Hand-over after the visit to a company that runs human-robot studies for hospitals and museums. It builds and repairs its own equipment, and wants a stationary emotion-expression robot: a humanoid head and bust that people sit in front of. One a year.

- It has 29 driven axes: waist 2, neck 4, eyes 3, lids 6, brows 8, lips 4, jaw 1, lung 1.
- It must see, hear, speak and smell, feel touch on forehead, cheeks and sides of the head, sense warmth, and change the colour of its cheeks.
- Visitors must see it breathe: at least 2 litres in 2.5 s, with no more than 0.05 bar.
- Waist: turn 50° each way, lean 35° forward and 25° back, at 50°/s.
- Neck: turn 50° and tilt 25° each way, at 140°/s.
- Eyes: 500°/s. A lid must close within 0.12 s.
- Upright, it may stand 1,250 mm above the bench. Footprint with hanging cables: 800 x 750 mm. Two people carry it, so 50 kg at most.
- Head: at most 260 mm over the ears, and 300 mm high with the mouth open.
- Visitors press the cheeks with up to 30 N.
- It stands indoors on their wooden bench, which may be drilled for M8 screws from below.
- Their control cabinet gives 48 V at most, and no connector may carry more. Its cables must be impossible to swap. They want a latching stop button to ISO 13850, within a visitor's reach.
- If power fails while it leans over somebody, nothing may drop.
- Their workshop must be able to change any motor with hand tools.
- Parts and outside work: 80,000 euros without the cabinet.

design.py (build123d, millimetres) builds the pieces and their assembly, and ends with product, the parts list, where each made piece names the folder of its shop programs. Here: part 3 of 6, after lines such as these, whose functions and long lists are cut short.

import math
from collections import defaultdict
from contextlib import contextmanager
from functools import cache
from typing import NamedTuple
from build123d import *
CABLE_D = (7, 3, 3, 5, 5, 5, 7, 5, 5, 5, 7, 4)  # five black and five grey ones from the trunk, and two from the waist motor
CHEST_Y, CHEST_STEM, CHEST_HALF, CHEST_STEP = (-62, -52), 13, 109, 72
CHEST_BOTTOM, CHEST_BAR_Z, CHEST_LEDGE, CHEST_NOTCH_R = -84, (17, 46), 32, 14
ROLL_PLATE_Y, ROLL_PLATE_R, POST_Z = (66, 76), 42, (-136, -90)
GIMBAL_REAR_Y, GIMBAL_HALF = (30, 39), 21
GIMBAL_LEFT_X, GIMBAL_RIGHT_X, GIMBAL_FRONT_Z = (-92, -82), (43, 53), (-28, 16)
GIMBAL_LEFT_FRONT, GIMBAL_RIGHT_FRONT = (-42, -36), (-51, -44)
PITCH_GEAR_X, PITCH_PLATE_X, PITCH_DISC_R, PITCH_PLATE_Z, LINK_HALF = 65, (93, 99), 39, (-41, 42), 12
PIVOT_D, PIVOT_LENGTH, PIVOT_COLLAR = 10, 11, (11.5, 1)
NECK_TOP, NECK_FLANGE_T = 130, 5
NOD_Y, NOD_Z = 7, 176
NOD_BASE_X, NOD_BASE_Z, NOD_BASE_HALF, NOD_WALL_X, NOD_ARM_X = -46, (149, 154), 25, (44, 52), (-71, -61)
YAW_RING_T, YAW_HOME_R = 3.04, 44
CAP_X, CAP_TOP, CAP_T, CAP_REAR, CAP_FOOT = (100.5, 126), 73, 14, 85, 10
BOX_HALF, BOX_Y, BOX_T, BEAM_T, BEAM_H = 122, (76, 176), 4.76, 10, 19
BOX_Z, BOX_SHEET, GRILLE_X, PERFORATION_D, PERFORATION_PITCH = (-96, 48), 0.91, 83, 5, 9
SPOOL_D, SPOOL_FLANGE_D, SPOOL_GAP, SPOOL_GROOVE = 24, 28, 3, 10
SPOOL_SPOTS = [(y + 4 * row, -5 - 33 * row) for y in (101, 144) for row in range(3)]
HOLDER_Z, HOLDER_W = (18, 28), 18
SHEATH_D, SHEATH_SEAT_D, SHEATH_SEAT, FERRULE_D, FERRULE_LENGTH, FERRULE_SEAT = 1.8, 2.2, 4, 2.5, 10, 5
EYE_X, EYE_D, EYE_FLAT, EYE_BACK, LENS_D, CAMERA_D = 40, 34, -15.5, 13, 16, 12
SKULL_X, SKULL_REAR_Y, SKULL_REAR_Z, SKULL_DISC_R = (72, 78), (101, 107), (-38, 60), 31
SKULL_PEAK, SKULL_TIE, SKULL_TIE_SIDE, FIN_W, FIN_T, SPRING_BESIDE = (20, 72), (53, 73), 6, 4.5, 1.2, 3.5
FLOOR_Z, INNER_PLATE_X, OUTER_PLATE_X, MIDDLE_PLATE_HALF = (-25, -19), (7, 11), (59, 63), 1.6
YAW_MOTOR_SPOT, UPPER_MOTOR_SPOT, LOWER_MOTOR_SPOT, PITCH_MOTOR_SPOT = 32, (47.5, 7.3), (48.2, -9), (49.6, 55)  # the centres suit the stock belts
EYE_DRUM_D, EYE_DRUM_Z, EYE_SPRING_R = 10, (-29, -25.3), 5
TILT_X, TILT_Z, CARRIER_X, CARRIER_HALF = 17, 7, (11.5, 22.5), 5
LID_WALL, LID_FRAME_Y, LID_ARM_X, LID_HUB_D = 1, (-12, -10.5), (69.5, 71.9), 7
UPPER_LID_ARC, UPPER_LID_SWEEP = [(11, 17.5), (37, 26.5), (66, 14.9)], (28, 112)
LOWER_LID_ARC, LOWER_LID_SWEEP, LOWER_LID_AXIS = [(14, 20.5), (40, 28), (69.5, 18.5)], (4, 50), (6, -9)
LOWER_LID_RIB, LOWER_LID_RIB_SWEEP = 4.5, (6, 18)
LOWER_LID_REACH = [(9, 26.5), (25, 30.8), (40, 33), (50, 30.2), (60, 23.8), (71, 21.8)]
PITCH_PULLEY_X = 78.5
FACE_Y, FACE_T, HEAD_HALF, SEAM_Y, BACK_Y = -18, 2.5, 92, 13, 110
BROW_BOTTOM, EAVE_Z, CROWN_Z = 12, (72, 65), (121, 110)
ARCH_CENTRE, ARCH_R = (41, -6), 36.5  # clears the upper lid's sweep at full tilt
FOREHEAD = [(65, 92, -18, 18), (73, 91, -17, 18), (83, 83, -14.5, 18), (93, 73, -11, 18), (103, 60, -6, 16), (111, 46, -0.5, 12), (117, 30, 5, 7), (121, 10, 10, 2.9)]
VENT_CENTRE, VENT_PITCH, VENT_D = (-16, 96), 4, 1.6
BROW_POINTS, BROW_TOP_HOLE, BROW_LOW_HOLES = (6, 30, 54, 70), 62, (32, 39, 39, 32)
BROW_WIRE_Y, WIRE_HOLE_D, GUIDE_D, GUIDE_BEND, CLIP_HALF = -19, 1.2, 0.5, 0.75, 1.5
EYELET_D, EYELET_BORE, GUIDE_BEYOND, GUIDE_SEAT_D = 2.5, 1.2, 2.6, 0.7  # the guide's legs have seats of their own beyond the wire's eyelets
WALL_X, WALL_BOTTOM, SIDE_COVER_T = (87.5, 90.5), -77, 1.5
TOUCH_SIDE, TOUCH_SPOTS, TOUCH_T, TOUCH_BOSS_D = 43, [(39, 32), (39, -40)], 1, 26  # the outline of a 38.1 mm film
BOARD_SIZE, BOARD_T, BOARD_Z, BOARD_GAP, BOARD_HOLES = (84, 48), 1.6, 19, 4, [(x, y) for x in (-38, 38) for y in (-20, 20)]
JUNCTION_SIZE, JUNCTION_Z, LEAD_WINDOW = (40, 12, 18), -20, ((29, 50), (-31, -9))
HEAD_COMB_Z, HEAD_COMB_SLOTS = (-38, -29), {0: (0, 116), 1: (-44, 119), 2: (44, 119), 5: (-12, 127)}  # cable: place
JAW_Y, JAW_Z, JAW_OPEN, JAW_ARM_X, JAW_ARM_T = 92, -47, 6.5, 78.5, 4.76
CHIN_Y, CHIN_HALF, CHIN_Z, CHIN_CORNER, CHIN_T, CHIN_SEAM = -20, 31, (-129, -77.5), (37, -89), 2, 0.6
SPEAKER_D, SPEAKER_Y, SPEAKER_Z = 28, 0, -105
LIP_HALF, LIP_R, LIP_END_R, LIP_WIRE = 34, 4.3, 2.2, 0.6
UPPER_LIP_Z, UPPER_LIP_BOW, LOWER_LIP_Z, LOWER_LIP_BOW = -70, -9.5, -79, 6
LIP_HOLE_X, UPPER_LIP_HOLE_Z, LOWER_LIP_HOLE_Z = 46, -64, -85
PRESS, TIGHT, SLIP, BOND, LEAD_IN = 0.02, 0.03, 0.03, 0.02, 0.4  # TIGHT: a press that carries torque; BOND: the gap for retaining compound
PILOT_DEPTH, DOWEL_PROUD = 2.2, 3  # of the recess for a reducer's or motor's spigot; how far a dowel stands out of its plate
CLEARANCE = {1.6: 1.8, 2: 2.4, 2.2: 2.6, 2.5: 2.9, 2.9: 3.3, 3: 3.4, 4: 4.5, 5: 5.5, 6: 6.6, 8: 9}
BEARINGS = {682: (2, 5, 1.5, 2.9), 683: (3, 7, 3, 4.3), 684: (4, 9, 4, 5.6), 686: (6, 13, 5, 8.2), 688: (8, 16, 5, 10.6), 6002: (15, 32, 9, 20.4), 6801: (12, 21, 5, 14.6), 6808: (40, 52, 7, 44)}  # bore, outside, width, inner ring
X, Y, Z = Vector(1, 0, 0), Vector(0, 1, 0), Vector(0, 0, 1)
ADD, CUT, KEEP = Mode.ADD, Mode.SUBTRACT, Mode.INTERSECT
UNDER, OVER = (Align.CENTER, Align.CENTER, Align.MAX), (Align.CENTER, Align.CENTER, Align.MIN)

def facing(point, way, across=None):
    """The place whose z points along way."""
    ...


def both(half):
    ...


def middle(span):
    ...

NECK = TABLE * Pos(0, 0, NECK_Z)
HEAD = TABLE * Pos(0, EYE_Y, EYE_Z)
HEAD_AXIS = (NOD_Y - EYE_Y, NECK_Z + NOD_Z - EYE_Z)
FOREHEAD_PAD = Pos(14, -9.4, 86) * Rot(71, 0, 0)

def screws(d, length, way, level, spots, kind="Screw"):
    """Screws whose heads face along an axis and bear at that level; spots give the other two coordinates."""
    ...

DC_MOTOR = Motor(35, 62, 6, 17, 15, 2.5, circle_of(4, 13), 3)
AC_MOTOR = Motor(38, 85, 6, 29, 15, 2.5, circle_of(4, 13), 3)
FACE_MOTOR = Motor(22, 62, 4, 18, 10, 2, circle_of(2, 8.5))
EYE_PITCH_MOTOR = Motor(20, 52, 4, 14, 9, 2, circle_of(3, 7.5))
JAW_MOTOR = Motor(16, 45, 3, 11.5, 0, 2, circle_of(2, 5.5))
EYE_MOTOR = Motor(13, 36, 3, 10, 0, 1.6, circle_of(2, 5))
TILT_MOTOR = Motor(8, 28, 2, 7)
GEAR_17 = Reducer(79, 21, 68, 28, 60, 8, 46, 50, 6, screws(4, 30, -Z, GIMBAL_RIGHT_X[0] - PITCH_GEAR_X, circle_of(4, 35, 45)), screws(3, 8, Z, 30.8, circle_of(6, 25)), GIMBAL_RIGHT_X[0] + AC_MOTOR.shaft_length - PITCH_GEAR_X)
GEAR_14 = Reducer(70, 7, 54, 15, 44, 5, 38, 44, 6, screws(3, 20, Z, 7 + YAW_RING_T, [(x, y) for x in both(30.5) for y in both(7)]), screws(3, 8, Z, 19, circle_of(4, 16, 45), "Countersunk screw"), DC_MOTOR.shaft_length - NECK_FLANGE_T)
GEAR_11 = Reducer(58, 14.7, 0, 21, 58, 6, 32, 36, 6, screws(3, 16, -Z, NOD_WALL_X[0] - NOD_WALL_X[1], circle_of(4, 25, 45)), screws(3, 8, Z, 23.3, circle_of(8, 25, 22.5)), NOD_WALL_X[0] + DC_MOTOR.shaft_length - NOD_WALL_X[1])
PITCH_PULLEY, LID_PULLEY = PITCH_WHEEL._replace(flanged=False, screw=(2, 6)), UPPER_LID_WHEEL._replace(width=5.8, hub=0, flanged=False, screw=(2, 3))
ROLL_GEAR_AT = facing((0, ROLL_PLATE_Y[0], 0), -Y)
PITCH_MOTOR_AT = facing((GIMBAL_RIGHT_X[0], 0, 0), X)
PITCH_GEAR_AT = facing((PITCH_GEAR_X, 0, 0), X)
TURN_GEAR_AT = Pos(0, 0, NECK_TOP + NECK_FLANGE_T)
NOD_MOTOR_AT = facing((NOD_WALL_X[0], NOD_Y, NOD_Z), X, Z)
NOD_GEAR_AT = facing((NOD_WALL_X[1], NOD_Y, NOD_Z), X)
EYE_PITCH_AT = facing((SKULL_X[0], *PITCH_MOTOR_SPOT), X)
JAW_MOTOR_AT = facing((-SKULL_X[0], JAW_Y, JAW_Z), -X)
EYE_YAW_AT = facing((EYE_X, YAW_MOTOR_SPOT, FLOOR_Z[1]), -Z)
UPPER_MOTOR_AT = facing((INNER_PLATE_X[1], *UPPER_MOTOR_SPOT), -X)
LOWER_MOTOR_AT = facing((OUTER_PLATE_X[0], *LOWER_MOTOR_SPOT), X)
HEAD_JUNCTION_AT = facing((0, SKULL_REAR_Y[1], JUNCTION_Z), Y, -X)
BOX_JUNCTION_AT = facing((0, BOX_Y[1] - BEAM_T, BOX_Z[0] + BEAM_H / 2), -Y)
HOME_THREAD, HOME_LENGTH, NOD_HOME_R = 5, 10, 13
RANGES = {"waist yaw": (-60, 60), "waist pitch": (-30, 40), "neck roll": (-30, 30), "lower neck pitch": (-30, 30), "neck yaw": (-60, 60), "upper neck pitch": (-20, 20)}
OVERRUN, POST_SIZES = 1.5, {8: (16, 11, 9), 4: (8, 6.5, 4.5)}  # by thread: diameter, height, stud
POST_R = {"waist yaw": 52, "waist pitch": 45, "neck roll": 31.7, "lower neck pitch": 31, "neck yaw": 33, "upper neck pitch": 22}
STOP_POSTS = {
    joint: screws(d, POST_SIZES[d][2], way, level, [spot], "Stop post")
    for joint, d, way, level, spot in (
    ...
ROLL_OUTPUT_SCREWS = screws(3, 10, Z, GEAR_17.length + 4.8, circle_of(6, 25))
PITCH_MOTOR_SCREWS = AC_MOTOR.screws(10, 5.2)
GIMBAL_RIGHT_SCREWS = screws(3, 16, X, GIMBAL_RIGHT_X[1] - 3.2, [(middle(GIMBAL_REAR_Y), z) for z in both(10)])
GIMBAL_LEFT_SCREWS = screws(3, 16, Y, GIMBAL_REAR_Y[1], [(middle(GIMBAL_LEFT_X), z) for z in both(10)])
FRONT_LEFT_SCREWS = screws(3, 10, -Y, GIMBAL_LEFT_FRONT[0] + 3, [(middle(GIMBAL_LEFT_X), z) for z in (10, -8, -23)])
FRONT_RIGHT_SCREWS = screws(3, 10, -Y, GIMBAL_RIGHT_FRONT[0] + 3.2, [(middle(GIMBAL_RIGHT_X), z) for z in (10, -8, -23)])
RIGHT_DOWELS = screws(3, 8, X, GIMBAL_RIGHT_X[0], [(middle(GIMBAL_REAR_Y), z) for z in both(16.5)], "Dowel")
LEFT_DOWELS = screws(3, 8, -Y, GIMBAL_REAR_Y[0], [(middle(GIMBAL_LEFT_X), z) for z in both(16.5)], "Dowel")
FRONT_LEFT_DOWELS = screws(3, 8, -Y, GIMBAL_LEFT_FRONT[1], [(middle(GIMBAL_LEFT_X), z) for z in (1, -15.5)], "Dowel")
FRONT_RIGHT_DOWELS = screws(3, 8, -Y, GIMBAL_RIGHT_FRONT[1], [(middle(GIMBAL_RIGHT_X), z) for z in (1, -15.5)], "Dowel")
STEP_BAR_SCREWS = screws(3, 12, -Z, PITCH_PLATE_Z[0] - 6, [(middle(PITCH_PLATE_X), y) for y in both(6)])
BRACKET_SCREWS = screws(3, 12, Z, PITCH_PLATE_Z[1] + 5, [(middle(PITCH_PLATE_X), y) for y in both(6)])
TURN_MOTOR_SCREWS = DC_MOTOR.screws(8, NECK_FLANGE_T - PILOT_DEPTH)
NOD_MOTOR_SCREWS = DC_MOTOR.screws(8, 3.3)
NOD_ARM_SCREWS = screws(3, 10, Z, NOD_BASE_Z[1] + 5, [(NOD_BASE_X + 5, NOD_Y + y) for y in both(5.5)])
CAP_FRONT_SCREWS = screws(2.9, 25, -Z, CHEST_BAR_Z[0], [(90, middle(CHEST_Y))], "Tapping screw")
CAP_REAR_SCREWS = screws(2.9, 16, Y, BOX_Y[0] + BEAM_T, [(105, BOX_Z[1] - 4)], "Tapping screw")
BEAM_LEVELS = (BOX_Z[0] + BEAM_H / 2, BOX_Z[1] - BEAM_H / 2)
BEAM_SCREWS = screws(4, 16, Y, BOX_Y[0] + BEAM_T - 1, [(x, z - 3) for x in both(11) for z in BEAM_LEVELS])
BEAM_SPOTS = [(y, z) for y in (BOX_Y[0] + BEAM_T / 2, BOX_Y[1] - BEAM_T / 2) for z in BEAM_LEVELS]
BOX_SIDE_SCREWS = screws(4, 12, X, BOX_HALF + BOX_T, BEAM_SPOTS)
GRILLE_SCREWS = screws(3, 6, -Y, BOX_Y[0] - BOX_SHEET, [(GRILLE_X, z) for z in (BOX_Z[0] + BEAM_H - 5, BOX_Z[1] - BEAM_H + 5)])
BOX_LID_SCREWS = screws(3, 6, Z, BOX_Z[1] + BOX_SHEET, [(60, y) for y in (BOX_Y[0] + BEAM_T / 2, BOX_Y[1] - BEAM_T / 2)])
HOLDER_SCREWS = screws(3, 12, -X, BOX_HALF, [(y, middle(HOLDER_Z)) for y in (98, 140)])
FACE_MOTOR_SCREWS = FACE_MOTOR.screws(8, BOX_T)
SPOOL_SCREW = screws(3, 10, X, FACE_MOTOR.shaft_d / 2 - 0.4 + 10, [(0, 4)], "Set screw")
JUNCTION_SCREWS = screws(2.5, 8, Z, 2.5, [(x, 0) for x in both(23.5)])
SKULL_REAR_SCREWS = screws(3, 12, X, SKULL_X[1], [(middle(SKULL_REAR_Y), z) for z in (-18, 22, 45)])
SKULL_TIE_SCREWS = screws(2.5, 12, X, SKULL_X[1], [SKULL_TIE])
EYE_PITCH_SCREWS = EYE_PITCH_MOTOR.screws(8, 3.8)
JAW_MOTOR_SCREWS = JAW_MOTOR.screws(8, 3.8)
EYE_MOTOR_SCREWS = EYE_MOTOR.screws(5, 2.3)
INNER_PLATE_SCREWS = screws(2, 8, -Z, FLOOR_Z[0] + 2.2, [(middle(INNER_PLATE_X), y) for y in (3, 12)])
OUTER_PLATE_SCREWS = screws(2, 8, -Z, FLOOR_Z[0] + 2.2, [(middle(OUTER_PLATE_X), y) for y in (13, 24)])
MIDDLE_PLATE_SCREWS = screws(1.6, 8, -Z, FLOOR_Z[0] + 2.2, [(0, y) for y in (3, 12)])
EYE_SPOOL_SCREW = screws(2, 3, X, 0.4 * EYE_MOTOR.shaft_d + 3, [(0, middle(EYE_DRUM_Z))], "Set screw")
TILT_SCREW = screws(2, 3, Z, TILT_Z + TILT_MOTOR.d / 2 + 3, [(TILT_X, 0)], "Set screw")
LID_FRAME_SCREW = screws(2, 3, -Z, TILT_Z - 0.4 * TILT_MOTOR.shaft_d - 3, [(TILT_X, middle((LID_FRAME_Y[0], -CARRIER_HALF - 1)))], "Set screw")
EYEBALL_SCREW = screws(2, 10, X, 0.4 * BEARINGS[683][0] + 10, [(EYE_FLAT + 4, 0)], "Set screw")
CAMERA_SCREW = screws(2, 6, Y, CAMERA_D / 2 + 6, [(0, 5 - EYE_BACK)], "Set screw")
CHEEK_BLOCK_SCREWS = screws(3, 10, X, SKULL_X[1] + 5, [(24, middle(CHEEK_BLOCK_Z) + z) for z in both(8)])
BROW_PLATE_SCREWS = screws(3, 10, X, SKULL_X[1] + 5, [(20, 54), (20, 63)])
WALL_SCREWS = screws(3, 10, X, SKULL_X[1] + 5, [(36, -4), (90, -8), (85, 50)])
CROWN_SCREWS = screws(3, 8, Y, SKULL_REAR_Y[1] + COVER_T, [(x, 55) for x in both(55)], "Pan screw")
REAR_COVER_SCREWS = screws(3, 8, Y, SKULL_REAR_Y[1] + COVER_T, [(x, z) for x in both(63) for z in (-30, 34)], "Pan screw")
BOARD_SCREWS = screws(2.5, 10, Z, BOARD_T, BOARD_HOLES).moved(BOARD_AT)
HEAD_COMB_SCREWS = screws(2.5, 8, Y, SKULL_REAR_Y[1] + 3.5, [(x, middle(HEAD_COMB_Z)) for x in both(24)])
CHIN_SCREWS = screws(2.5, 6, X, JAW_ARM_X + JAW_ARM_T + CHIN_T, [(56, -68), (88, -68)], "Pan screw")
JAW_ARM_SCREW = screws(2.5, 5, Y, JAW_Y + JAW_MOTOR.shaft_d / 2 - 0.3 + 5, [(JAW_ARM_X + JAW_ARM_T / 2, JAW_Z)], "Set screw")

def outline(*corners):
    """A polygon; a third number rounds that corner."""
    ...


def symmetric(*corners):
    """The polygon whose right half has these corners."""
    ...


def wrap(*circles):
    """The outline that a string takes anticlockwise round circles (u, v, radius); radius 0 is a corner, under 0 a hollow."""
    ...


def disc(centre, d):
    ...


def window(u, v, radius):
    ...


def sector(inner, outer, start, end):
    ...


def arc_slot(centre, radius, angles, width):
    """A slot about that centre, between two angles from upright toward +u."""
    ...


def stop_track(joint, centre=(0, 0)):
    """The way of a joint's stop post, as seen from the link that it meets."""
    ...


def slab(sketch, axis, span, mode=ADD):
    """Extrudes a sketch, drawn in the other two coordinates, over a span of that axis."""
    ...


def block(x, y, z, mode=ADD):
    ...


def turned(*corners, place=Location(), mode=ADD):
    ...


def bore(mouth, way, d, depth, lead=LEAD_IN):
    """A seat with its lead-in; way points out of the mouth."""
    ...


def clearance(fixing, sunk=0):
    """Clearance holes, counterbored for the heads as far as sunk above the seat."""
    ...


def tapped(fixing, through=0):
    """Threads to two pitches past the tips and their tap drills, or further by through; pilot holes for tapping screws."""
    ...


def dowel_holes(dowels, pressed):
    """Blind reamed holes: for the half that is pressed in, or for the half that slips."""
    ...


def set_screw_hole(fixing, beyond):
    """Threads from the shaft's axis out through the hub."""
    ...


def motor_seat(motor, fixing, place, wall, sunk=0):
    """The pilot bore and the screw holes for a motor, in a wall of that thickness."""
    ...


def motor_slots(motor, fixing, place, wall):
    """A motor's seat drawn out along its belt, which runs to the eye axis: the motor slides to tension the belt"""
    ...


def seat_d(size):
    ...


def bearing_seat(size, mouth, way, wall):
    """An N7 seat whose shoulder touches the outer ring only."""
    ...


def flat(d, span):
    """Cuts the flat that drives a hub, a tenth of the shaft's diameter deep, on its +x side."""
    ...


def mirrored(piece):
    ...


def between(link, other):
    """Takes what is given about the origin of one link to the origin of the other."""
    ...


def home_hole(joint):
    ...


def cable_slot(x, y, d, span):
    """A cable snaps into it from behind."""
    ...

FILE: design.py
def make_gimbal_rear():
    with BuildPart() as plate:
        with BuildSketch(Plane.XZ.offset(-GIMBAL_REAR_Y[1])) as shape:
            add(outline((GIMBAL_LEFT_X[0], -GIMBAL_HALF), (GIMBAL_RIGHT_X[0], -GIMBAL_HALF), (GIMBAL_RIGHT_X[0], GIMBAL_HALF), (GIMBAL_LEFT_X[0], GIMBAL_HALF)))
            Circle(GEAR_17.bearing_d / 2)
            fillet([v for v in shape.vertices() if abs(v.X) < 30], 7)
        extrude(amount=GIMBAL_REAR_Y[1] - GIMBAL_REAR_Y[0])
        slab(window((-74, -42), both(11), 7), Y, GIMBAL_REAR_Y, CUT)  # the pitch motor's cables leave here
        bore((0, GIMBAL_REAR_Y[1], 0), Y, GEAR_17.output_d, 1, 0.3)
        clearance(ROLL_OUTPUT_SCREWS.moved(ROLL_GEAR_AT), 4)
        clearance(GIMBAL_LEFT_SCREWS)
        tapped(GIMBAL_RIGHT_SCREWS)
        for dowels in (RIGHT_DOWELS, LEFT_DOWELS):
            dowel_holes(dowels, pressed=True)
    return plate.part


def make_gimbal_right():
    front, rear = GIMBAL_RIGHT_FRONT[1], GIMBAL_REAR_Y[1] + 2
    with BuildPart() as plate:
        slab(wrap((front, GIMBAL_FRONT_Z[0], 0), (0, 0, ROLL_PLATE_R - 1), (rear, -GIMBAL_HALF, 0), (rear, GIMBAL_HALF, 0), (0, 0, ROLL_PLATE_R - 1), (front, GIMBAL_FRONT_Z[1], 0)), X, GIMBAL_RIGHT_X)
        bore((GIMBAL_RIGHT_X[1], 0, 0), X, GEAR_17.pilot_d, 2.2)
        motor_seat(AC_MOTOR, PITCH_MOTOR_SCREWS, PITCH_MOTOR_AT, 10, 5)
        clearance(GEAR_17.mount.moved(PITCH_GEAR_AT))
        clearance(GIMBAL_RIGHT_SCREWS, 4)
        tapped(FRONT_RIGHT_SCREWS)
        dowel_holes(RIGHT_DOWELS, pressed=False)
        dowel_holes(FRONT_RIGHT_DOWELS, pressed=True)
    return plate.part


def make_gimbal_left():
    with BuildPart() as plate:
        front, rear = GIMBAL_LEFT_FRONT[1], GIMBAL_REAR_Y[0]
        slab(outline((front, GIMBAL_FRONT_Z[0]), (-18, GIMBAL_FRONT_Z[0], 4), (-8, -GIMBAL_HALF, 8), (rear, -GIMBAL_HALF), (rear, GIMBAL_HALF), (front, GIMBAL_FRONT_Z[1])), X, GIMBAL_LEFT_X)
        slab(wrap((front, GIMBAL_FRONT_Z[1], 0), (rear, 0, 0), (rear, GIMBAL_HALF, 0), (0, 8, 32)), X, GIMBAL_LEFT_X)
        slab(stop_track("lower neck pitch"), X, GIMBAL_LEFT_X, CUT)
        bore((GIMBAL_LEFT_X[0], 0, 0), -X, PIVOT_D, 10)
        tapped(GIMBAL_LEFT_SCREWS)
        tapped(FRONT_LEFT_SCREWS)
        dowel_holes(LEFT_DOWELS, pressed=False)
        dowel_holes(FRONT_LEFT_DOWELS, pressed=True)
        home_hole("lower neck pitch")
    return plate.part


def make_gimbal_front():
    """Its right end lies further forward than its left; it is thickest in the middle, where it carries the roll pivot."""
    low, high = GIMBAL_FRONT_Z
    left, right = GIMBAL_LEFT_X[0], GIMBAL_RIGHT_X[1]
    with BuildPart() as plate:
        slab(outline((left, low), (left + 10, low, 2), (left + 15, low + 5, 5), (right - 15, low + 5, 5), (right - 10, low, 2), (right, low), (right, high), (left, high)), Y, (GIMBAL_RIGHT_FRONT[0], GIMBAL_LEFT_FRONT[1]))
        block((left, -37), (GIMBAL_RIGHT_FRONT[0], GIMBAL_LEFT_FRONT[0]), GIMBAL_FRONT_Z, CUT)
        block((12, right), (GIMBAL_RIGHT_FRONT[1], GIMBAL_LEFT_FRONT[1]), GIMBAL_FRONT_Z, CUT)
        bore((0, GIMBAL_RIGHT_FRONT[0], 0), -Y, PIVOT_D, 15)
        clearance(FRONT_LEFT_SCREWS, 4)
        clearance(FRONT_RIGHT_SCREWS, 4)
        for dowels in (FRONT_LEFT_DOWELS, FRONT_RIGHT_DOWELS):
            dowel_holes(dowels, pressed=False)
        home_hole("neck roll")
    return plate.part


def make_neck_pivot():
    """Pressed in as far as its collar, which sets the bearing's place."""
    r, journal, (collar_d, collar_t) = (PIVOT_D + TIGHT) / 2, BEARINGS[688][0] / 2, PIVOT_COLLAR
    with BuildPart() as pivot:
        turned((0, -PIVOT_LENGTH), (r, -PIVOT_LENGTH, 0.5), (r, -collar_t), (collar_d / 2, -collar_t), (collar_d / 2, 0), (journal, 0), (journal, 6, 0.4), (0, 6))
    return pivot.part


def make_pitch_adapter():
    """Origin on the reducer's input face."""
    back, pilot = GIMBAL_RIGHT_X[1] - PITCH_GEAR_X, GEAR_17.pilot_d / 2
    with BuildPart() as ring:
        turned((pilot - 3, back - 2, 0.3), (pilot - SLIP / 2, back - 2, 0.4), (pilot - SLIP / 2, back), (GEAR_17.d / 2, back, 0.5), (GEAR_17.d / 2, 0, 0.5), (pilot, 0, 0.4), (pilot, -2.2), (pilot - 3, -2.2))
        clearance(GEAR_17.mount)
    return ring.part


def pitch_plate_outline(radius):
    low, high = PITCH_PLATE_Z
    return wrap((-LINK_HALF, low, 0), (LINK_HALF, low, 0), (0, 0, radius), (LINK_HALF, high, 0), (-LINK_HALF, high, 0), (0, 0, radius))


def make_right_pitch_plate():
    with BuildPart() as plate:
        slab(pitch_plate_outline(PITCH_DISC_R), X, (PITCH_PLATE_X[0] - 1, PITCH_PLATE_X[1]))
        bore((PITCH_PLATE_X[0] - 1, 0, 0), -X, GEAR_17.output_d, 1, 0.3)
        clearance(GEAR_17.output.moved(PITCH_GEAR_AT), 4)
        tapped(STEP_BAR_SCREWS)
        tapped(BRACKET_SCREWS)
    return plate.part


def make_left_pitch_plate():
    with BuildPart() as plate:
        slab(pitch_plate_outline(18), X, (-PITCH_PLATE_X[1], -PITCH_PLATE_X[0]))
        bearing_seat(688, (-PITCH_PLATE_X[0], 0, 0), X, 6)
        tapped(STEP_BAR_SCREWS.on(-1))
        tapped(BRACKET_SCREWS.on(-1))
        tapped(STOP_POSTS["lower neck pitch"], through=3)
    return plate.part


def make_step_bar():
    """Its ends step up so that it clears the lung when the neck rolls."""
    top, end = PITCH_PLATE_Z[0], PITCH_PLATE_X[1] + 0.5
    with BuildPart() as bar:
        block(both(end), both(LINK_HALF - 2), (top - 17, top))
        block(both(65), both(LINK_HALF), (top - 11, top), CUT)
        for side in (-1, 1):
            block((side * 71, side * end), both(LINK_HALF), (top - 17, top - 6), CUT)
        clearance(STEP_BAR_SCREWS.paired())
    return bar.part


def make_neck_bracket():
    foot, end, inner = PITCH_PLATE_Z[1], PITCH_PLATE_X[1] + 0.5, DC_MOTOR.d / 2 + 0.5
    with BuildPart() as bracket:
        slab(outline((end, foot), (end, foot + 5), (76, foot + 5, 4), (46, 77), (inner + 6, 77, 3.5), (inner + 6, NECK_TOP - 8, 3.5), (GEAR_14.d / 2, NECK_TOP - 8), (GEAR_14.d / 2, NECK_TOP), (inner, NECK_TOP), (inner, 71), (44, 71, 4), (73, foot)), Y, both(LINK_HALF))
        clearance(BRACKET_SCREWS)
        tapped(GEAR_14.mount.moved(TURN_GEAR_AT), through=4)
    return bracket.part


def make_neck_flange():
    """Centres the reducer on the motor."""
    floor, pilot = NECK_FLANGE_T - PILOT_DEPTH, GEAR_14.pilot_d / 2
    with BuildPart() as flange:
        turned((DC_MOTOR.pilot_d / 2, 0, 0.3), (GEAR_14.d / 2, 0, 0.4), (GEAR_14.d / 2, NECK_FLANGE_T, 0.4), (pilot, NECK_FLANGE_T, 0.4), (pilot, floor), (DC_MOTOR.pilot_d / 2, floor, 0.3))
        clearance(TURN_MOTOR_SCREWS)
        clearance(GEAR_14.mount.moved(Pos(0, 0, NECK_FLANGE_T)))
    return flange.part


def make_yaw_stop_ring():
    """Its ends stop the neck's yaw; its vane lies under the home sensor over one half of the range, and ends at zero"""
    post, radius = POST_SIZES[4][0] / 2, POST_R["neck yaw"]
    gap, inner, outer = RANGES["neck yaw"][1] + OVERRUN + math.degrees(math.asin(post / radius)), GEAR_14.bearing_d / 2 + 0.5, YAW_HOME_R + 4
    span = (GEAR_14.body, GEAR_14.body + YAW_RING_T)
    with BuildPart() as ring:
        for part in (sector(inner, GEAR_14.d / 2, 90 + gap, 450 - gap), sector(inner, outer, 90 + gap, 175), sector(radius + post + 1.5, outer, 90, 175)):
            slab(part, Z, span)
        clearance(GEAR_14.mount)
    return ring.part


def make_nod_bracket():
    """Turns with the neck and carries the upper pitch drive."""
    (low, high), rear = NOD_BASE_Z, NOD_Y + GEAR_11.d / 2
    with BuildPart() as bracket:
        slab(outline((NOD_BASE_X, -NOD_BASE_HALF), (NOD_WALL_X[1], -NOD_BASE_HALF), (NOD_WALL_X[1], rear), *[(x, YAW_HOME_R + 6, 8) for x in (8, -8)], (NOD_BASE_X, NOD_BASE_HALF)), Z, NOD_BASE_Z)
        slab(wrap((-NOD_BASE_HALF, low, 0), (rear, low, 0), (NOD_Y, NOD_Z, GEAR_11.d / 2), (-NOD_BASE_HALF, high, 0)), X, NOD_WALL_X)
        bore((0, 0, low), -Z, GEAR_14.output_d, 1, 0.3)
        bore(NOD_GEAR_AT.position, X, GEAR_11.pilot_d, 2.2)
        motor_seat(DC_MOTOR, NOD_MOTOR_SCREWS, NOD_MOTOR_AT, 8, 5)
        clearance(GEAR_11.mount.moved(NOD_GEAR_AT))
        clearance(GEAR_14.output.moved(TURN_GEAR_AT))
        bore((0, 0, high), Z, 7, high - low, 0)  # for the head of the wave generator's screw
        tapped(NOD_ARM_SCREWS, through=1)
        tapped(STOP_POSTS["neck yaw"], through=1)
        home_hole("neck yaw")
    return bracket.part


def make_nod_arm():
    foot, top, (outer, inner) = NOD_BASE_Z[1], NOD_Z + POST_R["upper neck pitch"] + 5, NOD_ARM_X
    with BuildPart() as arm:
        slab(outline((NOD_BASE_X + 9, foot), (NOD_BASE_X + 9, foot + 5), (NOD_BASE_X - 2, foot + 5, 4), (inner, NOD_Z - 7, 4), (inner, top, 2), (outer, top, 2), (outer, NOD_Z - 8, 2), (NOD_BASE_X - 4, foot)), Y, (NOD_Y - 10, NOD_Y + 10))
        bore((outer, NOD_Y, NOD_Z), -X, PIVOT_D, 14)
        tapped(STOP_POSTS["upper neck pitch"])
        clearance(NOD_ARM_SCREWS)
        home_hole("upper neck pitch")
    return arm.part

@cache
def make_right_shoulder_cap():
    """A bridge from the chest plate to the motor box, clear of all that rolls with the neck."""
    front, lip, under, foot = CHEST_Y[0], CHEST_BAR_Z[1], CAP_TOP - CAP_T, BOX_Y[0] - CAP_FOOT
    (inner, outer), step, tab = CAP_X, CHEST_STEP + 0.3, BOX_Z[1] - 8.5
    with BuildPart() as cap:
        slab(outline((front, CHEST_LEDGE), (CHEST_Y[1] + 1, CHEST_LEDGE, 6), (14, under, 40), (foot, under, 3), (foot, tab, 2), (BOX_Y[0], tab), (BOX_Y[0], BOX_Z[1]), (CAP_REAR, BOX_Z[1]), (CAP_REAR, CAP_TOP, 2), (12, CAP_TOP, 25), (front, lip, 3)), X, (step, outer))
        slab(outline((step, front), (CHEST_HALF - 2, front, 8), (outer, -32, 45), (outer, CAP_REAR), (inner, CAP_REAR), (inner, -46, 22), (step, CHEST_Y[1])), Z, (0, 100), KEEP)
        slab(outline((CHEST_STEP, CHEST_LEDGE), (CHEST_STEP + 2.5, CHEST_LEDGE), (CHEST_STEP, CHEST_LEDGE + 2.5)), Y, (front, 0), CUT)
        tapped(CAP_FRONT_SCREWS)
        tapped(CAP_REAR_SCREWS)
    return cap.part


def make_left_shoulder_cap():
    return mirrored(make_right_shoulder_cap())


# The box behind the chest that holds the twelve brow and lip motors


def beam(y, z):
    block(both(BOX_HALF), (y - BEAM_T / 2, y + BEAM_T / 2), (z - BEAM_H / 2, z + BEAM_H / 2))
    tapped(screws(BOX_SIDE_SCREWS.d, BOX_SIDE_SCREWS.length, X, BOX_HALF + BOX_T, [(y, z)]).paired())


def make_lower_beam():
    with BuildPart() as bar:
        beam(*BEAM_SPOTS[0])
        clearance(BEAM_SCREWS, 2)
        tapped(GRILLE_SCREWS.paired(), through=6)
    return bar.part


def make_upper_beam():
    with BuildPart() as bar:
        beam(*BEAM_SPOTS[1])
        clearance(BEAM_SCREWS, 2)
        tapped(GRILLE_SCREWS.paired(), through=6)
        tapped(BOX_LID_SCREWS.paired())
        clearance(CAP_REAR_SCREWS.paired())
    return bar.part


def make_rear_beam():
    with BuildPart() as bar:
        beam(*BEAM_SPOTS[3])
        tapped(JUNCTION_SCREWS.moved(Pos(0, 0, BEAM_LEVELS[1] - BEAM_LEVELS[0]) * BOX_JUNCTION_AT), through=6)
        tapped(BOX_LID_SCREWS.paired())
    return bar.part


def face_motor_places(side):
    return [facing((side * BOX_HALF, y, z), X * side) for y, z in SPOOL_SPOTS]


def make_box_side():
    """One piece for both sides: every hole goes straight through."""
    span = (BOX_HALF, BOX_HALF + BOX_T)
    with BuildPart() as plate:
        slab(window(BOX_Y, BOX_Z, 2), X, span)
        for place in face_motor_places(1):
            bore(place.position, -X, FACE_MOTOR.pilot_d + 0.2, BOX_T, 0)
            clearance(FACE_MOTOR_SCREWS.moved(place))
        clearance(BOX_SIDE_SCREWS)
        clearance(HOLDER_SCREWS)
    return plate.part


def make_grille():
    """Perforated sheet, on each side of the roll drive."""
    low, high, half = BOX_Z[0] + BEAM_H - 10, BOX_Z[1] - BEAM_H + 10, BOX_HALF - GRILLE_X
    with BuildPart() as sheet:
        with BuildSketch(Plane.XZ.offset(-BOX_Y[0])):
            with Locations((GRILLE_X, middle((low, high)))):
                Rectangle(2 * half, high - low)
                rows = [(PERFORATION_PITCH * (k - 3.5 + row % 2 / 2), 0.87 * PERFORATION_PITCH * row) for row in range(-6, 7) for k in range(8 - row % 2)]
                with Locations(*rows):
                    Circle(PERFORATION_D / 2, mode=CUT)
        extrude(amount=BOX_SHEET)
        clearance(GRILLE_SCREWS)
    return sheet.part


def make_box_lid():
    with BuildPart() as lid:
        slab(symmetric((CAP_X[0] - 2, BOX_Y[0]), (CAP_X[0] - 2, CAP_REAR + 2, 1), (BOX_HALF, CAP_REAR + 2), (BOX_HALF, BOX_Y[1])), Z, (BOX_Z[1], BOX_Z[1] + BOX_SHEET))
        clearance(BOX_LID_SCREWS.paired())
    return lid.part


def wire_x():
    return BOX_HALF + BOX_T + SPOOL_GAP + SPOOL_GROOVE


def make_sheath_holder():
    """The sheaths' ferrules are bonded in its counterbores; only the wires go on to the spools."""
    inner = BOX_HALF + BOX_T
    with BuildPart() as holder:
        block((inner, inner + HOLDER_W), (92, 170), HOLDER_Z)
        for y, _ in SPOOL_SPOTS:
            bore((wire_x(), y + SPOOL_D / 2, HOLDER_Z[1]), Z, SHEATH_D, HOLDER_Z[1] - HOLDER_Z[0], 0)
            bore((wire_x(), y + SPOOL_D / 2, HOLDER_Z[1]), Z, FERRULE_D + 0.05, FERRULE_SEAT, 0)
        tapped(HOLDER_SCREWS)
    return holder.part


def make_right_sheath_holder():
    return make_sheath_holder()


def make_left_sheath_holder():
    return mirrored(make_sheath_holder())


def make_spool():
    r, rim, hole = SPOOL_D / 2, SPOOL_FLANGE_D / 2, (FACE_MOTOR.shaft_d + 0.02) / 2
    with BuildPart() as spool:
        turned((hole, 0, 0.3), (r, 0, 0.4), (r, SPOOL_GROOVE - 2.5), (rim, SPOOL_GROOVE - 2.5), (rim, SPOOL_GROOVE - 1), (r, SPOOL_GROOVE - 1), (r, SPOOL_GROOVE + 1), (rim, SPOOL_GROOVE + 1), (rim, SPOOL_GROOVE + 2.5, 0.3), (7, SPOOL_GROOVE + 2.5), (7, SPOOL_GROOVE + 4, 0.4), (hole, SPOOL_GROOVE + 4, 0.3))
        set_screw_hole(SPOOL_SCREW, 2)
        bore((0, r - 2.5, SPOOL_GROOVE + 2.5), Z, 1.8, SPOOL_GROOVE + 2.5, 0)  # the wire is knotted through it
    return spool.part


# Skull and eye unit


def skull_plate(lug):
    """The right-hand plate, with a lug of that radius round the upper pitch axis."""
    rear, (y, z) = SKULL_REAR_Y[1], HEAD_AXIS
    foot = [(46, -75, -9), (y, z, lug), (rear + 6, -54, -6)] if lug > 20 else [(60, -78, -12), (y, z, lug), (rear - 4, -60, 4)]
    slab(wrap((20, -62, 4), *foot, (rear, -40, 0), (rear - 4, 62, 4), (*SKULL_TIE, 5.5), (*SKULL_PEAK, 7), (0, 0, 10), (9, -21, -7)), X, SKULL_X)
    slab(outline((46, -28, 5), (78, -28, 5), (78, -2, 5), (84, 8, 5), (84, 36, 5), (52, 36, 5), (46, 6, 5)), X, SKULL_X, CUT)
    bearing_seat(684, (SKULL_X[0], 0, 0), -X, 6)
    motor_slots(EYE_PITCH_MOTOR, EYE_PITCH_SCREWS, EYE_PITCH_AT, 6)
    for fixing in (SKULL_REAR_SCREWS, SKULL_TIE_SCREWS):
        clearance(fixing)
    for fixing in (CHEEK_BLOCK_SCREWS, BROW_PLATE_SCREWS, WALL_SCREWS):
        tapped(fixing, through=2)


def make_right_skull_plate():
    with BuildPart() as plate:
        skull_plate(SKULL_DISC_R)
        bore((SKULL_X[0], *HEAD_AXIS), -X, GEAR_11.output_d, 1, 0.3)
        clearance(GEAR_11.output.moved(between(NECK, HEAD) * NOD_GEAR_AT), 4)
        bearing_seat(683, (SKULL_X[1], JAW_Y, JAW_Z), X, 6)
    return plate.part


def make_left_skull_plate():
    with BuildPart() as plate:
        skull_plate(12)
        mirror(about=Plane.YZ, mode=Mode.REPLACE)
        bearing_seat(688, (-SKULL_X[0], *HEAD_AXIS), X, 6)
        slab(arc_slot(HEAD_AXIS, NOD_HOME_R, (8, RANGES["upper neck pitch"][1] + 4), 3.6), X, (-SKULL_X[1], -SKULL_X[0]), CUT)  # the home sensor looks through it over one half of the range
        slab(stop_track("upper neck pitch", HEAD_AXIS), X, (-SKULL_X[1], -SKULL_X[0]), CUT)
        motor_seat(JAW_MOTOR, JAW_MOTOR_SCREWS, JAW_MOTOR_AT, 6, 3)
    return plate.part


def make_skull_rear():
    with BuildPart() as plate:
        block(both(SKULL_X[0]), SKULL_REAR_Y, SKULL_REAR_Z)
        for side in (-1, 1):
            slab(window([side * x for x in LEAD_WINDOW[0]], LEAD_WINDOW[1], 7), Y, SKULL_REAR_Y, CUT)
        slab(window(both(29), (0, 46), 7), Y, SKULL_REAR_Y, CUT)
        tapped(SKULL_REAR_SCREWS.paired())
        for fixing in (CROWN_SCREWS, REAR_COVER_SCREWS, BOARD_SCREWS, HEAD_COMB_SCREWS, JUNCTION_SCREWS.moved(HEAD_JUNCTION_AT)):
            tapped(fixing, through=3)
    return plate.part


def make_head_comb():
    """Holds the four cables that leave the skull, so that the neck doesn't pull on their plugs"""
    wall, end = SKULL_REAR_Y[1], max(x for x, _ in HEAD_COMB_SLOTS.values())
    with BuildPart() as comb:
        block(both(end), (wall, wall + 3.5), HEAD_COMB_Z)
        for lane, (x, y) in HEAD_COMB_SLOTS.items():
            r = CABLE_D[lane] / 2
            slab(outline((x - r - 2, wall), (x + r + 2, wall), (x + r + 2, y + r, 1), (x - r - 2, y + r, 1)), Z, HEAD_COMB_Z)
            cable_slot(x, y, CABLE_D[lane], HEAD_COMB_Z)
        clearance(HEAD_COMB_SCREWS)
    return comb.part


def fin_edge():
    """The (y, z) of the lower front edge of the skull tie's fin."""
    return SKULL_TIE[0] - SKULL_TIE_SIDE / 2 - FIN_W, SKULL_TIE[1] - SKULL_TIE_SIDE / 2


def make_skull_tie():
    """Ties the skull plates; the brow springs hook in the holes of its fin"""
    (front, bottom), side = fin_edge(), SKULL_TIE_SIDE
    with BuildPart() as tie:
        block(both(SKULL_X[0]), (front + FIN_W, front + FIN_W + side), (bottom, bottom + side))
        block(both(SKULL_X[0]), (front, front + FIN_W), (bottom, bottom + FIN_T))
        for point in BROW_POINTS:
            for x in both(point - SPRING_BESIDE):
                bore((x, front + 1.8, bottom + FIN_T), Z, 1.2, FIN_T, 0)
        tapped(SKULL_TIE_SCREWS.paired())
    return tie.part


def make_eye_floor():
    end = OUTER_PLATE_X[1] + 1
    with BuildPart() as floor:
        slab(symmetric((31, -1, 3.5), (34, -6.5, 3), (46, -6.5, 3), (49, 9, 3.5), (end, 9), (end, 28), (49, 28, 3.5), (49, 41, 5), (31, 41, 5), (28, 16, 5)), Z, FLOOR_Z)
        for side in (-1, 1):
            bore((side * EYE_X, 0, FLOOR_Z[1]), Z, seat_d(683), FLOOR_Z[1] - FLOOR_Z[0], 0.2)
            bore((side * EYE_X, EYE_SPRING_R, FLOOR_Z[1]), Z, 1, FLOOR_Z[1] - FLOOR_Z[0], 0)
            motor_seat(EYE_MOTOR, EYE_MOTOR_SCREWS, Pos((side - 1) * EYE_X, 0, 0) * EYE_YAW_AT, 6, 4)
        clearance(INNER_PLATE_SCREWS.paired(), 3)
        clearance(OUTER_PLATE_SCREWS.paired(), 3)
        clearance(MIDDLE_PLATE_SCREWS, 3)
    return floor.part


def make_middle_plate():
    """Holds the inner ends of both upper lid shafts, so that each belt pulls between two bearings"""
    with BuildPart() as plate:
        slab(wrap((-1, FLOOR_Z[1], 0), (16, FLOOR_Z[1], 0), (12, -10, 4), (0, 0, 5)), X, both(MIDDLE_PLATE_HALF))
        bore((MIDDLE_PLATE_HALF, 0, 0), X, seat_d(682), 2 * MIDDLE_PLATE_HALF, 0.2)
        tapped(MIDDLE_PLATE_SCREWS)
    return plate.part


@cache
def make_right_inner_plate():
    with BuildPart() as plate:
        slab(wrap((-1, FLOOR_Z[1], 0), (16, FLOOR_Z[1], 0), (*UPPER_MOTOR_SPOT, 8), (0, 0, 7)), X, INNER_PLATE_X)
        bearing_seat(683, (INNER_PLATE_X[1], 0, 0), X, 4)
        motor_slots(EYE_MOTOR, EYE_MOTOR_SCREWS, UPPER_MOTOR_AT, 4)
        tapped(INNER_PLATE_SCREWS)
    return plate.part


def make_left_inner_plate():
    return mirrored(make_right_inner_plate())


@cache
def make_right_outer_plate():
    with BuildPart() as plate:
        slab(wrap((9, FLOOR_Z[1], 0), (28, FLOOR_Z[1], 0), (*LOWER_MOTOR_SPOT, 8), (0, 0, 7)), X, OUTER_PLATE_X)
        bore((OUTER_PLATE_X[1], 0, 0), X, 5 - TIGHT, 4, 0.2)
        motor_slots(EYE_MOTOR, EYE_MOTOR_SCREWS, LOWER_MOTOR_AT, 4)
        tapped(OUTER_PLATE_SCREWS)
    return plate.part


def make_left_outer_plate():
    return mirrored(make_right_outer_plate())


def make_trunnion():
    """Carries the cradle in the skull and the lower lid on its thick end; origin on its shoulder."""
    back, end, r = OUTER_PLATE_X[0] - SKULL_X[0], PITCH_PULLEY_X + PITCH_PULLEY.width - SKULL_X[0], PITCH_PULLEY.bore / 2
    with BuildPart() as pin:
        turned((0, back), (2.5, back, 0.3), (2.5, 0), (r, 0), (r, end, 0.3), (0, end))
        flat(2 * r, (PITCH_PULLEY_X - SKULL_X[0] - 0.2, end))
    return pin.part


def make_eyeball():
    """It looks along +z; its flat lies toward -y."""
    front = math.sqrt(EYE_D**2 - LENS_D**2) / 2
    with BuildPart() as ball:
        Sphere(EYE_D / 2)
        block(both(EYE_D), (EYE_FLAT, EYE_D), (-EYE_BACK, front - 0.3), KEEP)
        bore((0, 0, front), Z, LENS_D, 5, 0)
        bore((0, 0, front), Z, CAMERA_D + 2 * SLIP, EYE_D, 0)
        bore((0, EYE_FLAT, 0), -Y, BEARINGS[683][0] + SLIP, -EYE_FLAT - 5, 0)
        bore((0, EYE_FLAT, EYE_SPRING_R), -Y, 1, 4, 0)
        set_screw_hole(EYEBALL_SCREW, 3)
        set_screw_hole(CAMERA_SCREW, 4)
    return ball.part


def eye_drum():
    low, high = EYE_DRUM_Z
    r, groove = EYE_DRUM_D / 2, middle(EYE_DRUM_Z)
    return [(r + 0.6, low, 0.2), (r + 0.6, groove - 0.55), (r, groove - 0.55), (r, groove + 0.55), (r + 0.6, groove + 0.55), (r + 0.6, high, 0.2)]


def make_eye_pivot():
    """The yaw shaft, with the drum that its wire is wound on."""
    with BuildPart() as pivot:
        turned((0, EYE_DRUM_Z[0]), *eye_drum(), (2.1, EYE_DRUM_Z[1]), (2.1, FLOOR_Z[0]), (1.5, FLOOR_Z[0]), (1.5, -8, 0.3), (0, -8))
        flat(BEARINGS[683][0], (EYE_FLAT + 1.5, -8))
        bore((-3.8, 0, EYE_DRUM_Z[0]), -Z, 1, 4, 0)
    return pivot.part


def make_eye_spool():
    hole = (EYE_MOTOR.shaft_d + 0.02) / 2
    with BuildPart() as spool:
        turned((hole, EYE_DRUM_Z[0]), *eye_drum(), (hole, EYE_DRUM_Z[1], 0.2))
        set_screw_hole(EYE_SPOOL_SCREW, 2)
        bore((-3.8, 0, EYE_DRUM_Z[0]), -Z, 1, 4, 0)
    return spool.part


def spacer(inside, outside, length):
    with BuildPart() as ring:
        turned((inside / 2, 0), (outside / 2, 0), (outside / 2, length), (inside / 2, length))
    return ring.part


def make_eye_spacer():
    return spacer(3.1, 4.7, EYE_FLAT - FLOOR_Z[1])


def make_board_spacer():
    return spacer(CLEARANCE[2.5], 5.5, BOARD_GAP)


def make_lid_shaft():
    """Origin on the collar that bears on the bearing."""
    collar, step, tip = CARRIER_X[0] - INNER_PLATE_X[1], MIDDLE_PLATE_HALF - INNER_PLATE_X[1], BEARINGS[682][0] / 2
    with BuildPart() as shaft:
        turned((0, step - 1.4), (tip, step - 1.4, 0.2), (tip, step), (1.5, step), (1.5, 0), (2.1, 0), (2.1, collar), (1.5, collar), (1.5, 9, 0.3), (0, 9))
        flat(3, (step, -BEARINGS[683][2]))
    return shaft.part


def make_lid_carrier():
    """Swings about the eye axis and holds the tilt motor; one piece for both sides."""
    with BuildPart() as carrier:
        slab(window(CARRIER_X, (-4, TILT_Z + TILT_MOTOR.d / 2 + 3), 1.5), Y, both(CARRIER_HALF))
        bore((TILT_X, CARRIER_HALF, TILT_Z), Y, TILT_MOTOR.d + 0.02, 2 * CARRIER_HALF, 0.2)
        bore((CARRIER_X[0], 0, 0), -X, 3 - TIGHT, CARRIER_X[1] - CARRIER_X[0], 0)
        set_screw_hole(TILT_SCREW, 1)
    return carrier.part


def lid_radius(arc, x):
    (x0, r0), (x1, r1), _ = arc
    bend = ((x1 - x0) ** 2 + (r1 - r0) ** 2) / (2 * (r1 - r0))
    return r1 - bend + math.sqrt(bend**2 - (x - x1) ** 2)


def lid_shell(arc, sweep, grow=0, wall=LID_WALL):
    """A barrel about the x axis, between two elevations above the line of sight."""
    with BuildPart() as shell:
        with BuildSketch(Plane.XY.rotated((-sweep[0], 0, 0))):
            with BuildLine():
                outer = ThreePointArc([(x, -r - grow) for x, r in arc])
                inner = ThreePointArc([(x, wall - r - grow) for x, r in arc])
                Line(outer @ 0, inner @ 0)
                Line(outer @ 1, inner @ 1)
            make_face()
        revolve(axis=Axis((0, 0, 0), -X), revolution_arc=sweep[1] - sweep[0])
    return shell.part


def lid_frame_arch(grow):
    """Follows the inside of the upper lid."""
    return [(x, math.sqrt((lid_radius(UPPER_LID_ARC, x) - LID_WALL) ** 2 - LID_FRAME_Y[0] ** 2) + grow) for x in (TILT_X - 2, UPPER_LID_ARC[1][0], 59)]


@cache
def make_right_lid_frame():
    with BuildPart() as frame:
        with BuildSketch(Plane.XZ.offset(-LID_FRAME_Y[1])) as bow:
            with BuildLine():
                outer, inner = ThreePointArc(lid_frame_arch(-0.6)), ThreePointArc(lid_frame_arch(-2.2))
                Line(outer @ 0, inner @ 0)
                Line(outer @ 1, inner @ 1)
            make_face()
            add(wrap((TILT_X, TILT_Z, 3), (TILT_X + 2.5, TILT_Z + 9.5, 0), (*lid_frame_arch(-0.6)[0], 0)))
            fillet(bow.vertices().sort_by_distance((TILT_X + 3, TILT_Z + 9, 0))[0], 1.7)
        extrude(amount=LID_FRAME_Y[1] - LID_FRAME_Y[0])
        slab(disc((TILT_X, TILT_Z), 7), Y, (LID_FRAME_Y[0], -CARRIER_HALF - 1))
        bore((TILT_X, -CARRIER_HALF - 1, TILT_Z), Y, TILT_MOTOR.shaft_d + 0.02, 7, 0)
        tapped(LID_FRAME_SCREW, through=0.7)  # ends in the shaft's bore
    return frame.part


def make_left_lid_frame():
    return mirrored(make_right_lid_frame())


@cache
def make_right_upper_lid():
    with BuildPart() as lid:
        add(lid_shell(UPPER_LID_ARC, UPPER_LID_SWEEP))
        with BuildPart():
            add(lid_shell(UPPER_LID_ARC, UPPER_LID_SWEEP, -LID_WALL / 2, 3))
            block((TILT_X - 2, 59), (LID_FRAME_Y[0] - 1, LID_FRAME_Y[0]), (0, 40), KEEP)
        slab(wrap((0, -40, 0), (80, -40, 0), (80, -14, 0), (EYE_X, -22, 34), (0, -14, 0)), Z, (0, 40), KEEP)
        slab(outline((55, -9, 2), (80, -9), (80, 20), (55, 20)), Z, (0, 40), CUT)  # clears the lower lid's pulley when it tilts
    return lid.part


def make_left_upper_lid():
    return mirrored(make_right_upper_lid())


@cache
def make_right_lower_lid():
    with BuildPart() as lid:
        with Locations((0, *LOWER_LID_AXIS)):
            add(lid_shell(LOWER_LID_ARC, (-LOWER_LID_SWEEP[1], -LOWER_LID_SWEEP[0]), wall=1.2))
            add(lid_shell(LOWER_LID_ARC, (-LOWER_LID_RIB_SWEEP[1], -LOWER_LID_RIB_SWEEP[0]), -0.6, LOWER_LID_RIB))  # a rib carries a finger's push to the arm
        slab(outline((-12, -11), (-5, -11), (-5, -18), (-9.8, -18), (-11.6, -15)), X, (LID_ARM_X[0] - 1.5, LID_ARM_X[0]))
        with BuildSketch():  # trimmed so that it can sink behind the cheek plate
            with BuildLine():
                edge = Spline(LOWER_LID_REACH)
                Polyline(edge @ 1, (LOWER_LID_REACH[-1][0], 0), (LOWER_LID_REACH[0][0], 0), edge @ 0)
            make_face()
        revolve(axis=Axis.X, mode=KEEP)
        slab(outline((44, -31.4), (60.5, -17.6), (65, -17.6), (71, -20.5), (71, -40), (44, -40)), Y, both(30), CUT)  # blunts that edge
    return lid.part


def make_left_lower_lid():
    return mirrored(make_right_lower_lid())


@cache
def make_right_lid_arm():
    with BuildPart() as arm:
        slab(wrap((0, 0, 4.5), (-8, -14, 3.5)), X, LID_ARM_X)
        slab(disc((0, 0), LID_HUB_D), X, (OUTER_PLATE_X[1] + 0.1, LID_ARM_X[0]))
        bore((LID_ARM_X[1], 0, 0), X, 5.03, 10, 0)
    return arm.part


def make_left_lid_arm():
    return mirrored(make_right_lid_arm())


# Jaw and mouth


def make_jaw_arm():
    span = (JAW_ARM_X, JAW_ARM_X + JAW_ARM_T)
    (front, _), (rear, _) = CHIN_SCREWS.seats
    with BuildPart() as arm:
        slab(wrap((front.Y, front.Z, 5), (rear.Y + 5, rear.Z, 5), (JAW_Y, JAW_Z, 6.5)), X, span)
        bore((span[1], JAW_Y, JAW_Z), X, JAW_MOTOR.shaft_d + 0.02, JAW_ARM_T, 0)
        tapped(CHIN_SCREWS, through=2)
        set_screw_hole(JAW_ARM_SCREW, 3)
    return arm.part


def make_jaw_pin():
    """Its head bears on the inside of the bearing; origin on the skull plate's outer face."""
    end = JAW_ARM_X + JAW_ARM_T - SKULL_X[1]
    with BuildPart() as pin:
        turned((0, -6), (2.1, -6, 0.3), (2.1, -3), (1.5, -3), (1.5, end, 0.3), (0, end))
        flat(3, (0.5, end))
    return pin.part


def sheath_boss(x, z, start, stop):
    """A boss behind the face; a sheath is bonded in it, and bears on the shoulder at stop"""
    slab(disc((x, z), 5), Y, (start, stop + SHEATH_SEAT))
    bore((x, stop + SHEATH_SEAT, z), Y, SHEATH_SEAT_D, SHEATH_SEAT, 0.3)
    slab(disc((x, z), WIRE_HOLE_D), Y, (start - FACE_T, stop), CUT)


def chin_skin(x):
    """The y of the chin's slanted side."""
    return CHIN_Y + (x - CHIN_HALF) * (CHIN_CORNER[0] - CHIN_Y) / (JAW_ARM_X + JAW_ARM_T + CHIN_T - CHIN_HALF)


def make_chin():
    (corner_y, corner_z), (bottom, top), side = CHIN_CORNER, CHIN_Z, JAW_ARM_X + JAW_ARM_T
    rear, inner = JAW_Y + 8, CHIN_Y + FACE_T
    with BuildPart() as chin:
        plan, skin = symmetric((CHIN_HALF, CHIN_Y), (side + CHIN_T, corner_y), (side + CHIN_T, rear)), chin_skin(LIP_HOLE_X)
        slab(plan, Z, (bottom, -62))
        slab(symmetric((CHIN_HALF - 0.4, inner), (side, corner_y + 0.8), (side, rear)), Z, (bottom, -62), CUT)
        for x in both(LIP_HOLE_X):
            sheath_boss(x, LOWER_LIP_HOLE_Z, skin - 3, skin + 5)
        slab(plan, Z, (bottom, -62), KEEP)
        slab(outline((CHIN_Y, bottom), (CHIN_Y + 1, bottom), (corner_y, corner_z), (rear, corner_z), (rear, -62), (50, -62), (46, -67.5), (-9, -67.5), (-14, top), (CHIN_Y, top)), X, both(100), KEEP)
        slab(wrap((-17, inner, 0), (17, inner, 0), (0, SPEAKER_Y, SPEAKER_D / 2 + 2)), Z, (SPEAKER_Z - 2, SPEAKER_Z))
        bore((0, SPEAKER_Y, SPEAKER_Z), Z, SPEAKER_D - 4, 2, 0)
        for x in both(CHIN_HALF - 1):  # the seams beside the front panel
            block((x - CHIN_SEAM / 2, x + CHIN_SEAM / 2), (CHIN_Y, CHIN_Y + CHIN_SEAM), CHIN_Z, CUT)
        block(both(0.8), (CHIN_Y, inner), (LOWER_LIP_Z - LIP_R - 1, LOWER_LIP_Z - LIP_R), CUT)
        clearance(CHIN_SCREWS.paired())
    return chin.part


def lip_section(x, bow):
    """Height of the centre and outer radius of a lip spring at x."""
    return bow * (math.hypot(x, 10) - 10) / (math.hypot(LIP_HALF, 10) - 10), LIP_R - (LIP_R - LIP_END_R) * (x / LIP_HALF) ** 2


def lip_spring(bow):
    with BuildPart() as lip:
        for wall, mode in ((0.1 * LIP_WIRE, ADD), (0.6 * LIP_WIRE, CUT)):
            stations = [LIP_HALF * k / 6 for k in range(-6, 7)]
            loft([Plane.YZ.offset(x) * disc((0, lip_section(x, bow)[0]), 2 * (lip_section(x, bow)[1] - wall)) for x in stations], mode=mode)
    return lip.part


def make_upper_lip_spring():
    return lip_spring(UPPER_LIP_BOW)


def make_lower_lip_spring():
    return lip_spring(LOWER_LIP_BOW)


# Covers


def face_plan(half, front, radius, rear=SEAM_Y):
    return symmetric((half, front, radius), (half, rear))


@cache
def forehead(grow, rear=SEAM_Y + 4):
    """The dome above the brows, grown or shrunk from the brow plate's skin."""
    with BuildPart() as dome:
        rows = [(z + grow * k / (len(FOREHEAD) - 1), half + grow, front - grow, max(radius + grow, 1)) for k, (z, half, front, radius) in enumerate(FOREHEAD)]
        loft([Plane.XY.offset(z) * face_plan(half, front, radius, rear + abs(grow)) for z, half, front, radius in rows])
    return dome.part


def vent_holes():
    spots = [(VENT_CENTRE[0] + VENT_PITCH * (k - 3 + (row == 0) / 2), VENT_CENTRE[1] + 3.3 * row) for row in (-1, 0, 1) for k in range(6 + abs(row))]
    with Locations(*[facing((x, 0, z), Y) for x, z in spots]):
        Cylinder(VENT_D / 2, 20, align=UNDER, mode=CUT)


def make_brow_plate():
    z, half, front, radius = FOREHEAD[0]
    inner = FACE_Y + FACE_T
    with BuildPart() as plate:
        add(forehead(0))
        add(forehead(-FACE_T), mode=CUT)
        block(both(100), (SEAM_Y, 30), (0, 130), CUT)
        with BuildPart():
            slab(face_plan(half, front, radius), Z, (BROW_BOTTOM, z))
            slab(face_plan(half - FACE_T, inner, radius - FACE_T), Z, (BROW_BOTTOM, z), CUT)
        with Locations(FOREHEAD_PAD):
            Box(TOUCH_SIDE + 3, TOUCH_SIDE + 3, 2, align=UNDER)
            Box(TOUCH_SIDE + 1, TOUCH_SIDE + 1, 8, align=OVER, mode=CUT)
            Cylinder(2.5, 2, align=UNDER, mode=CUT)
        for side in (-1, 1):
            block((side * SKULL_X[1], side * (half - 1)), (6, SEAM_Y), (49, 64))
            block((side * SKULL_X[1], side * (WALL_X[0] - 0.3)), (6, 25), (49, 68))
            slab(disc((side * ARCH_CENTRE[0], ARCH_CENTRE[1]), 2 * ARCH_R), Y, (front, inner), CUT)
            for x, low in zip(BROW_POINTS, BROW_LOW_HOLES):
                sheath_boss(side * x, BROW_TOP_HOLE, inner, inner + 1)
                for height, beyond in ((low, -GUIDE_BEYOND), (BROW_TOP_HOLE, GUIDE_BEYOND)):
                    bore((side * x, front, height), -Y, EYELET_D + 0.1, FACE_T, 0)
                    bore((side * x, front, height + beyond), -Y, GUIDE_SEAT_D, FACE_T + 0.3, 0)
        bore((VENT_CENTRE[0], 0, VENT_CENTRE[1]), Y, 12, 20, 0)
        clearance(BROW_PLATE_SCREWS.paired(), 6)
    return plate.part


def guide_length(low):
    """Between the centres of a guide's legs."""
    return BROW_TOP_HOLE - low + 2 * GUIDE_BEYOND


def brow_guide(low):
    """A wire staple that keeps one point of a brow against the face; origin at its upper corner."""
    leg = FACE_Y + FACE_T - BROW_WIRE_Y
    with BuildPart() as guide:
        with BuildLine() as path:
            FilletPolyline((0, leg, 0), (0, 0, 0), (0, 0, -guide_length(low)), (0, leg, -guide_length(low)), radius=GUIDE_BEND)
        with BuildSketch(Plane(path.line @ 0, z_dir=path.line % 0)):
            Circle(GUIDE_D / 2)
        sweep()
    return guide.part


def make_long_brow_guide():
    return brow_guide(min(BROW_LOW_HOLES))


def make_short_brow_guide():
    return brow_guide(max(BROW_LOW_HOLES))


def make_forehead_cover():
    with BuildPart() as cover:
        add(forehead(1.1))
        slab(symmetric((75, FOREHEAD[0][0] + 0.5), (81, 79), (60, 101), (30, 116), (10, 119)), Y, (-30, 8), KEEP)
        with BuildPart(mode=CUT):
            add(forehead(0.1))
            with Locations(FOREHEAD_PAD * Pos(0, 0, TOUCH_T)):  # leaves a boss that lies on the touch films
                Cylinder(TOUCH_BOSS_D / 2, 8, align=OVER, mode=CUT)
        vent_holes()
    return cover.part
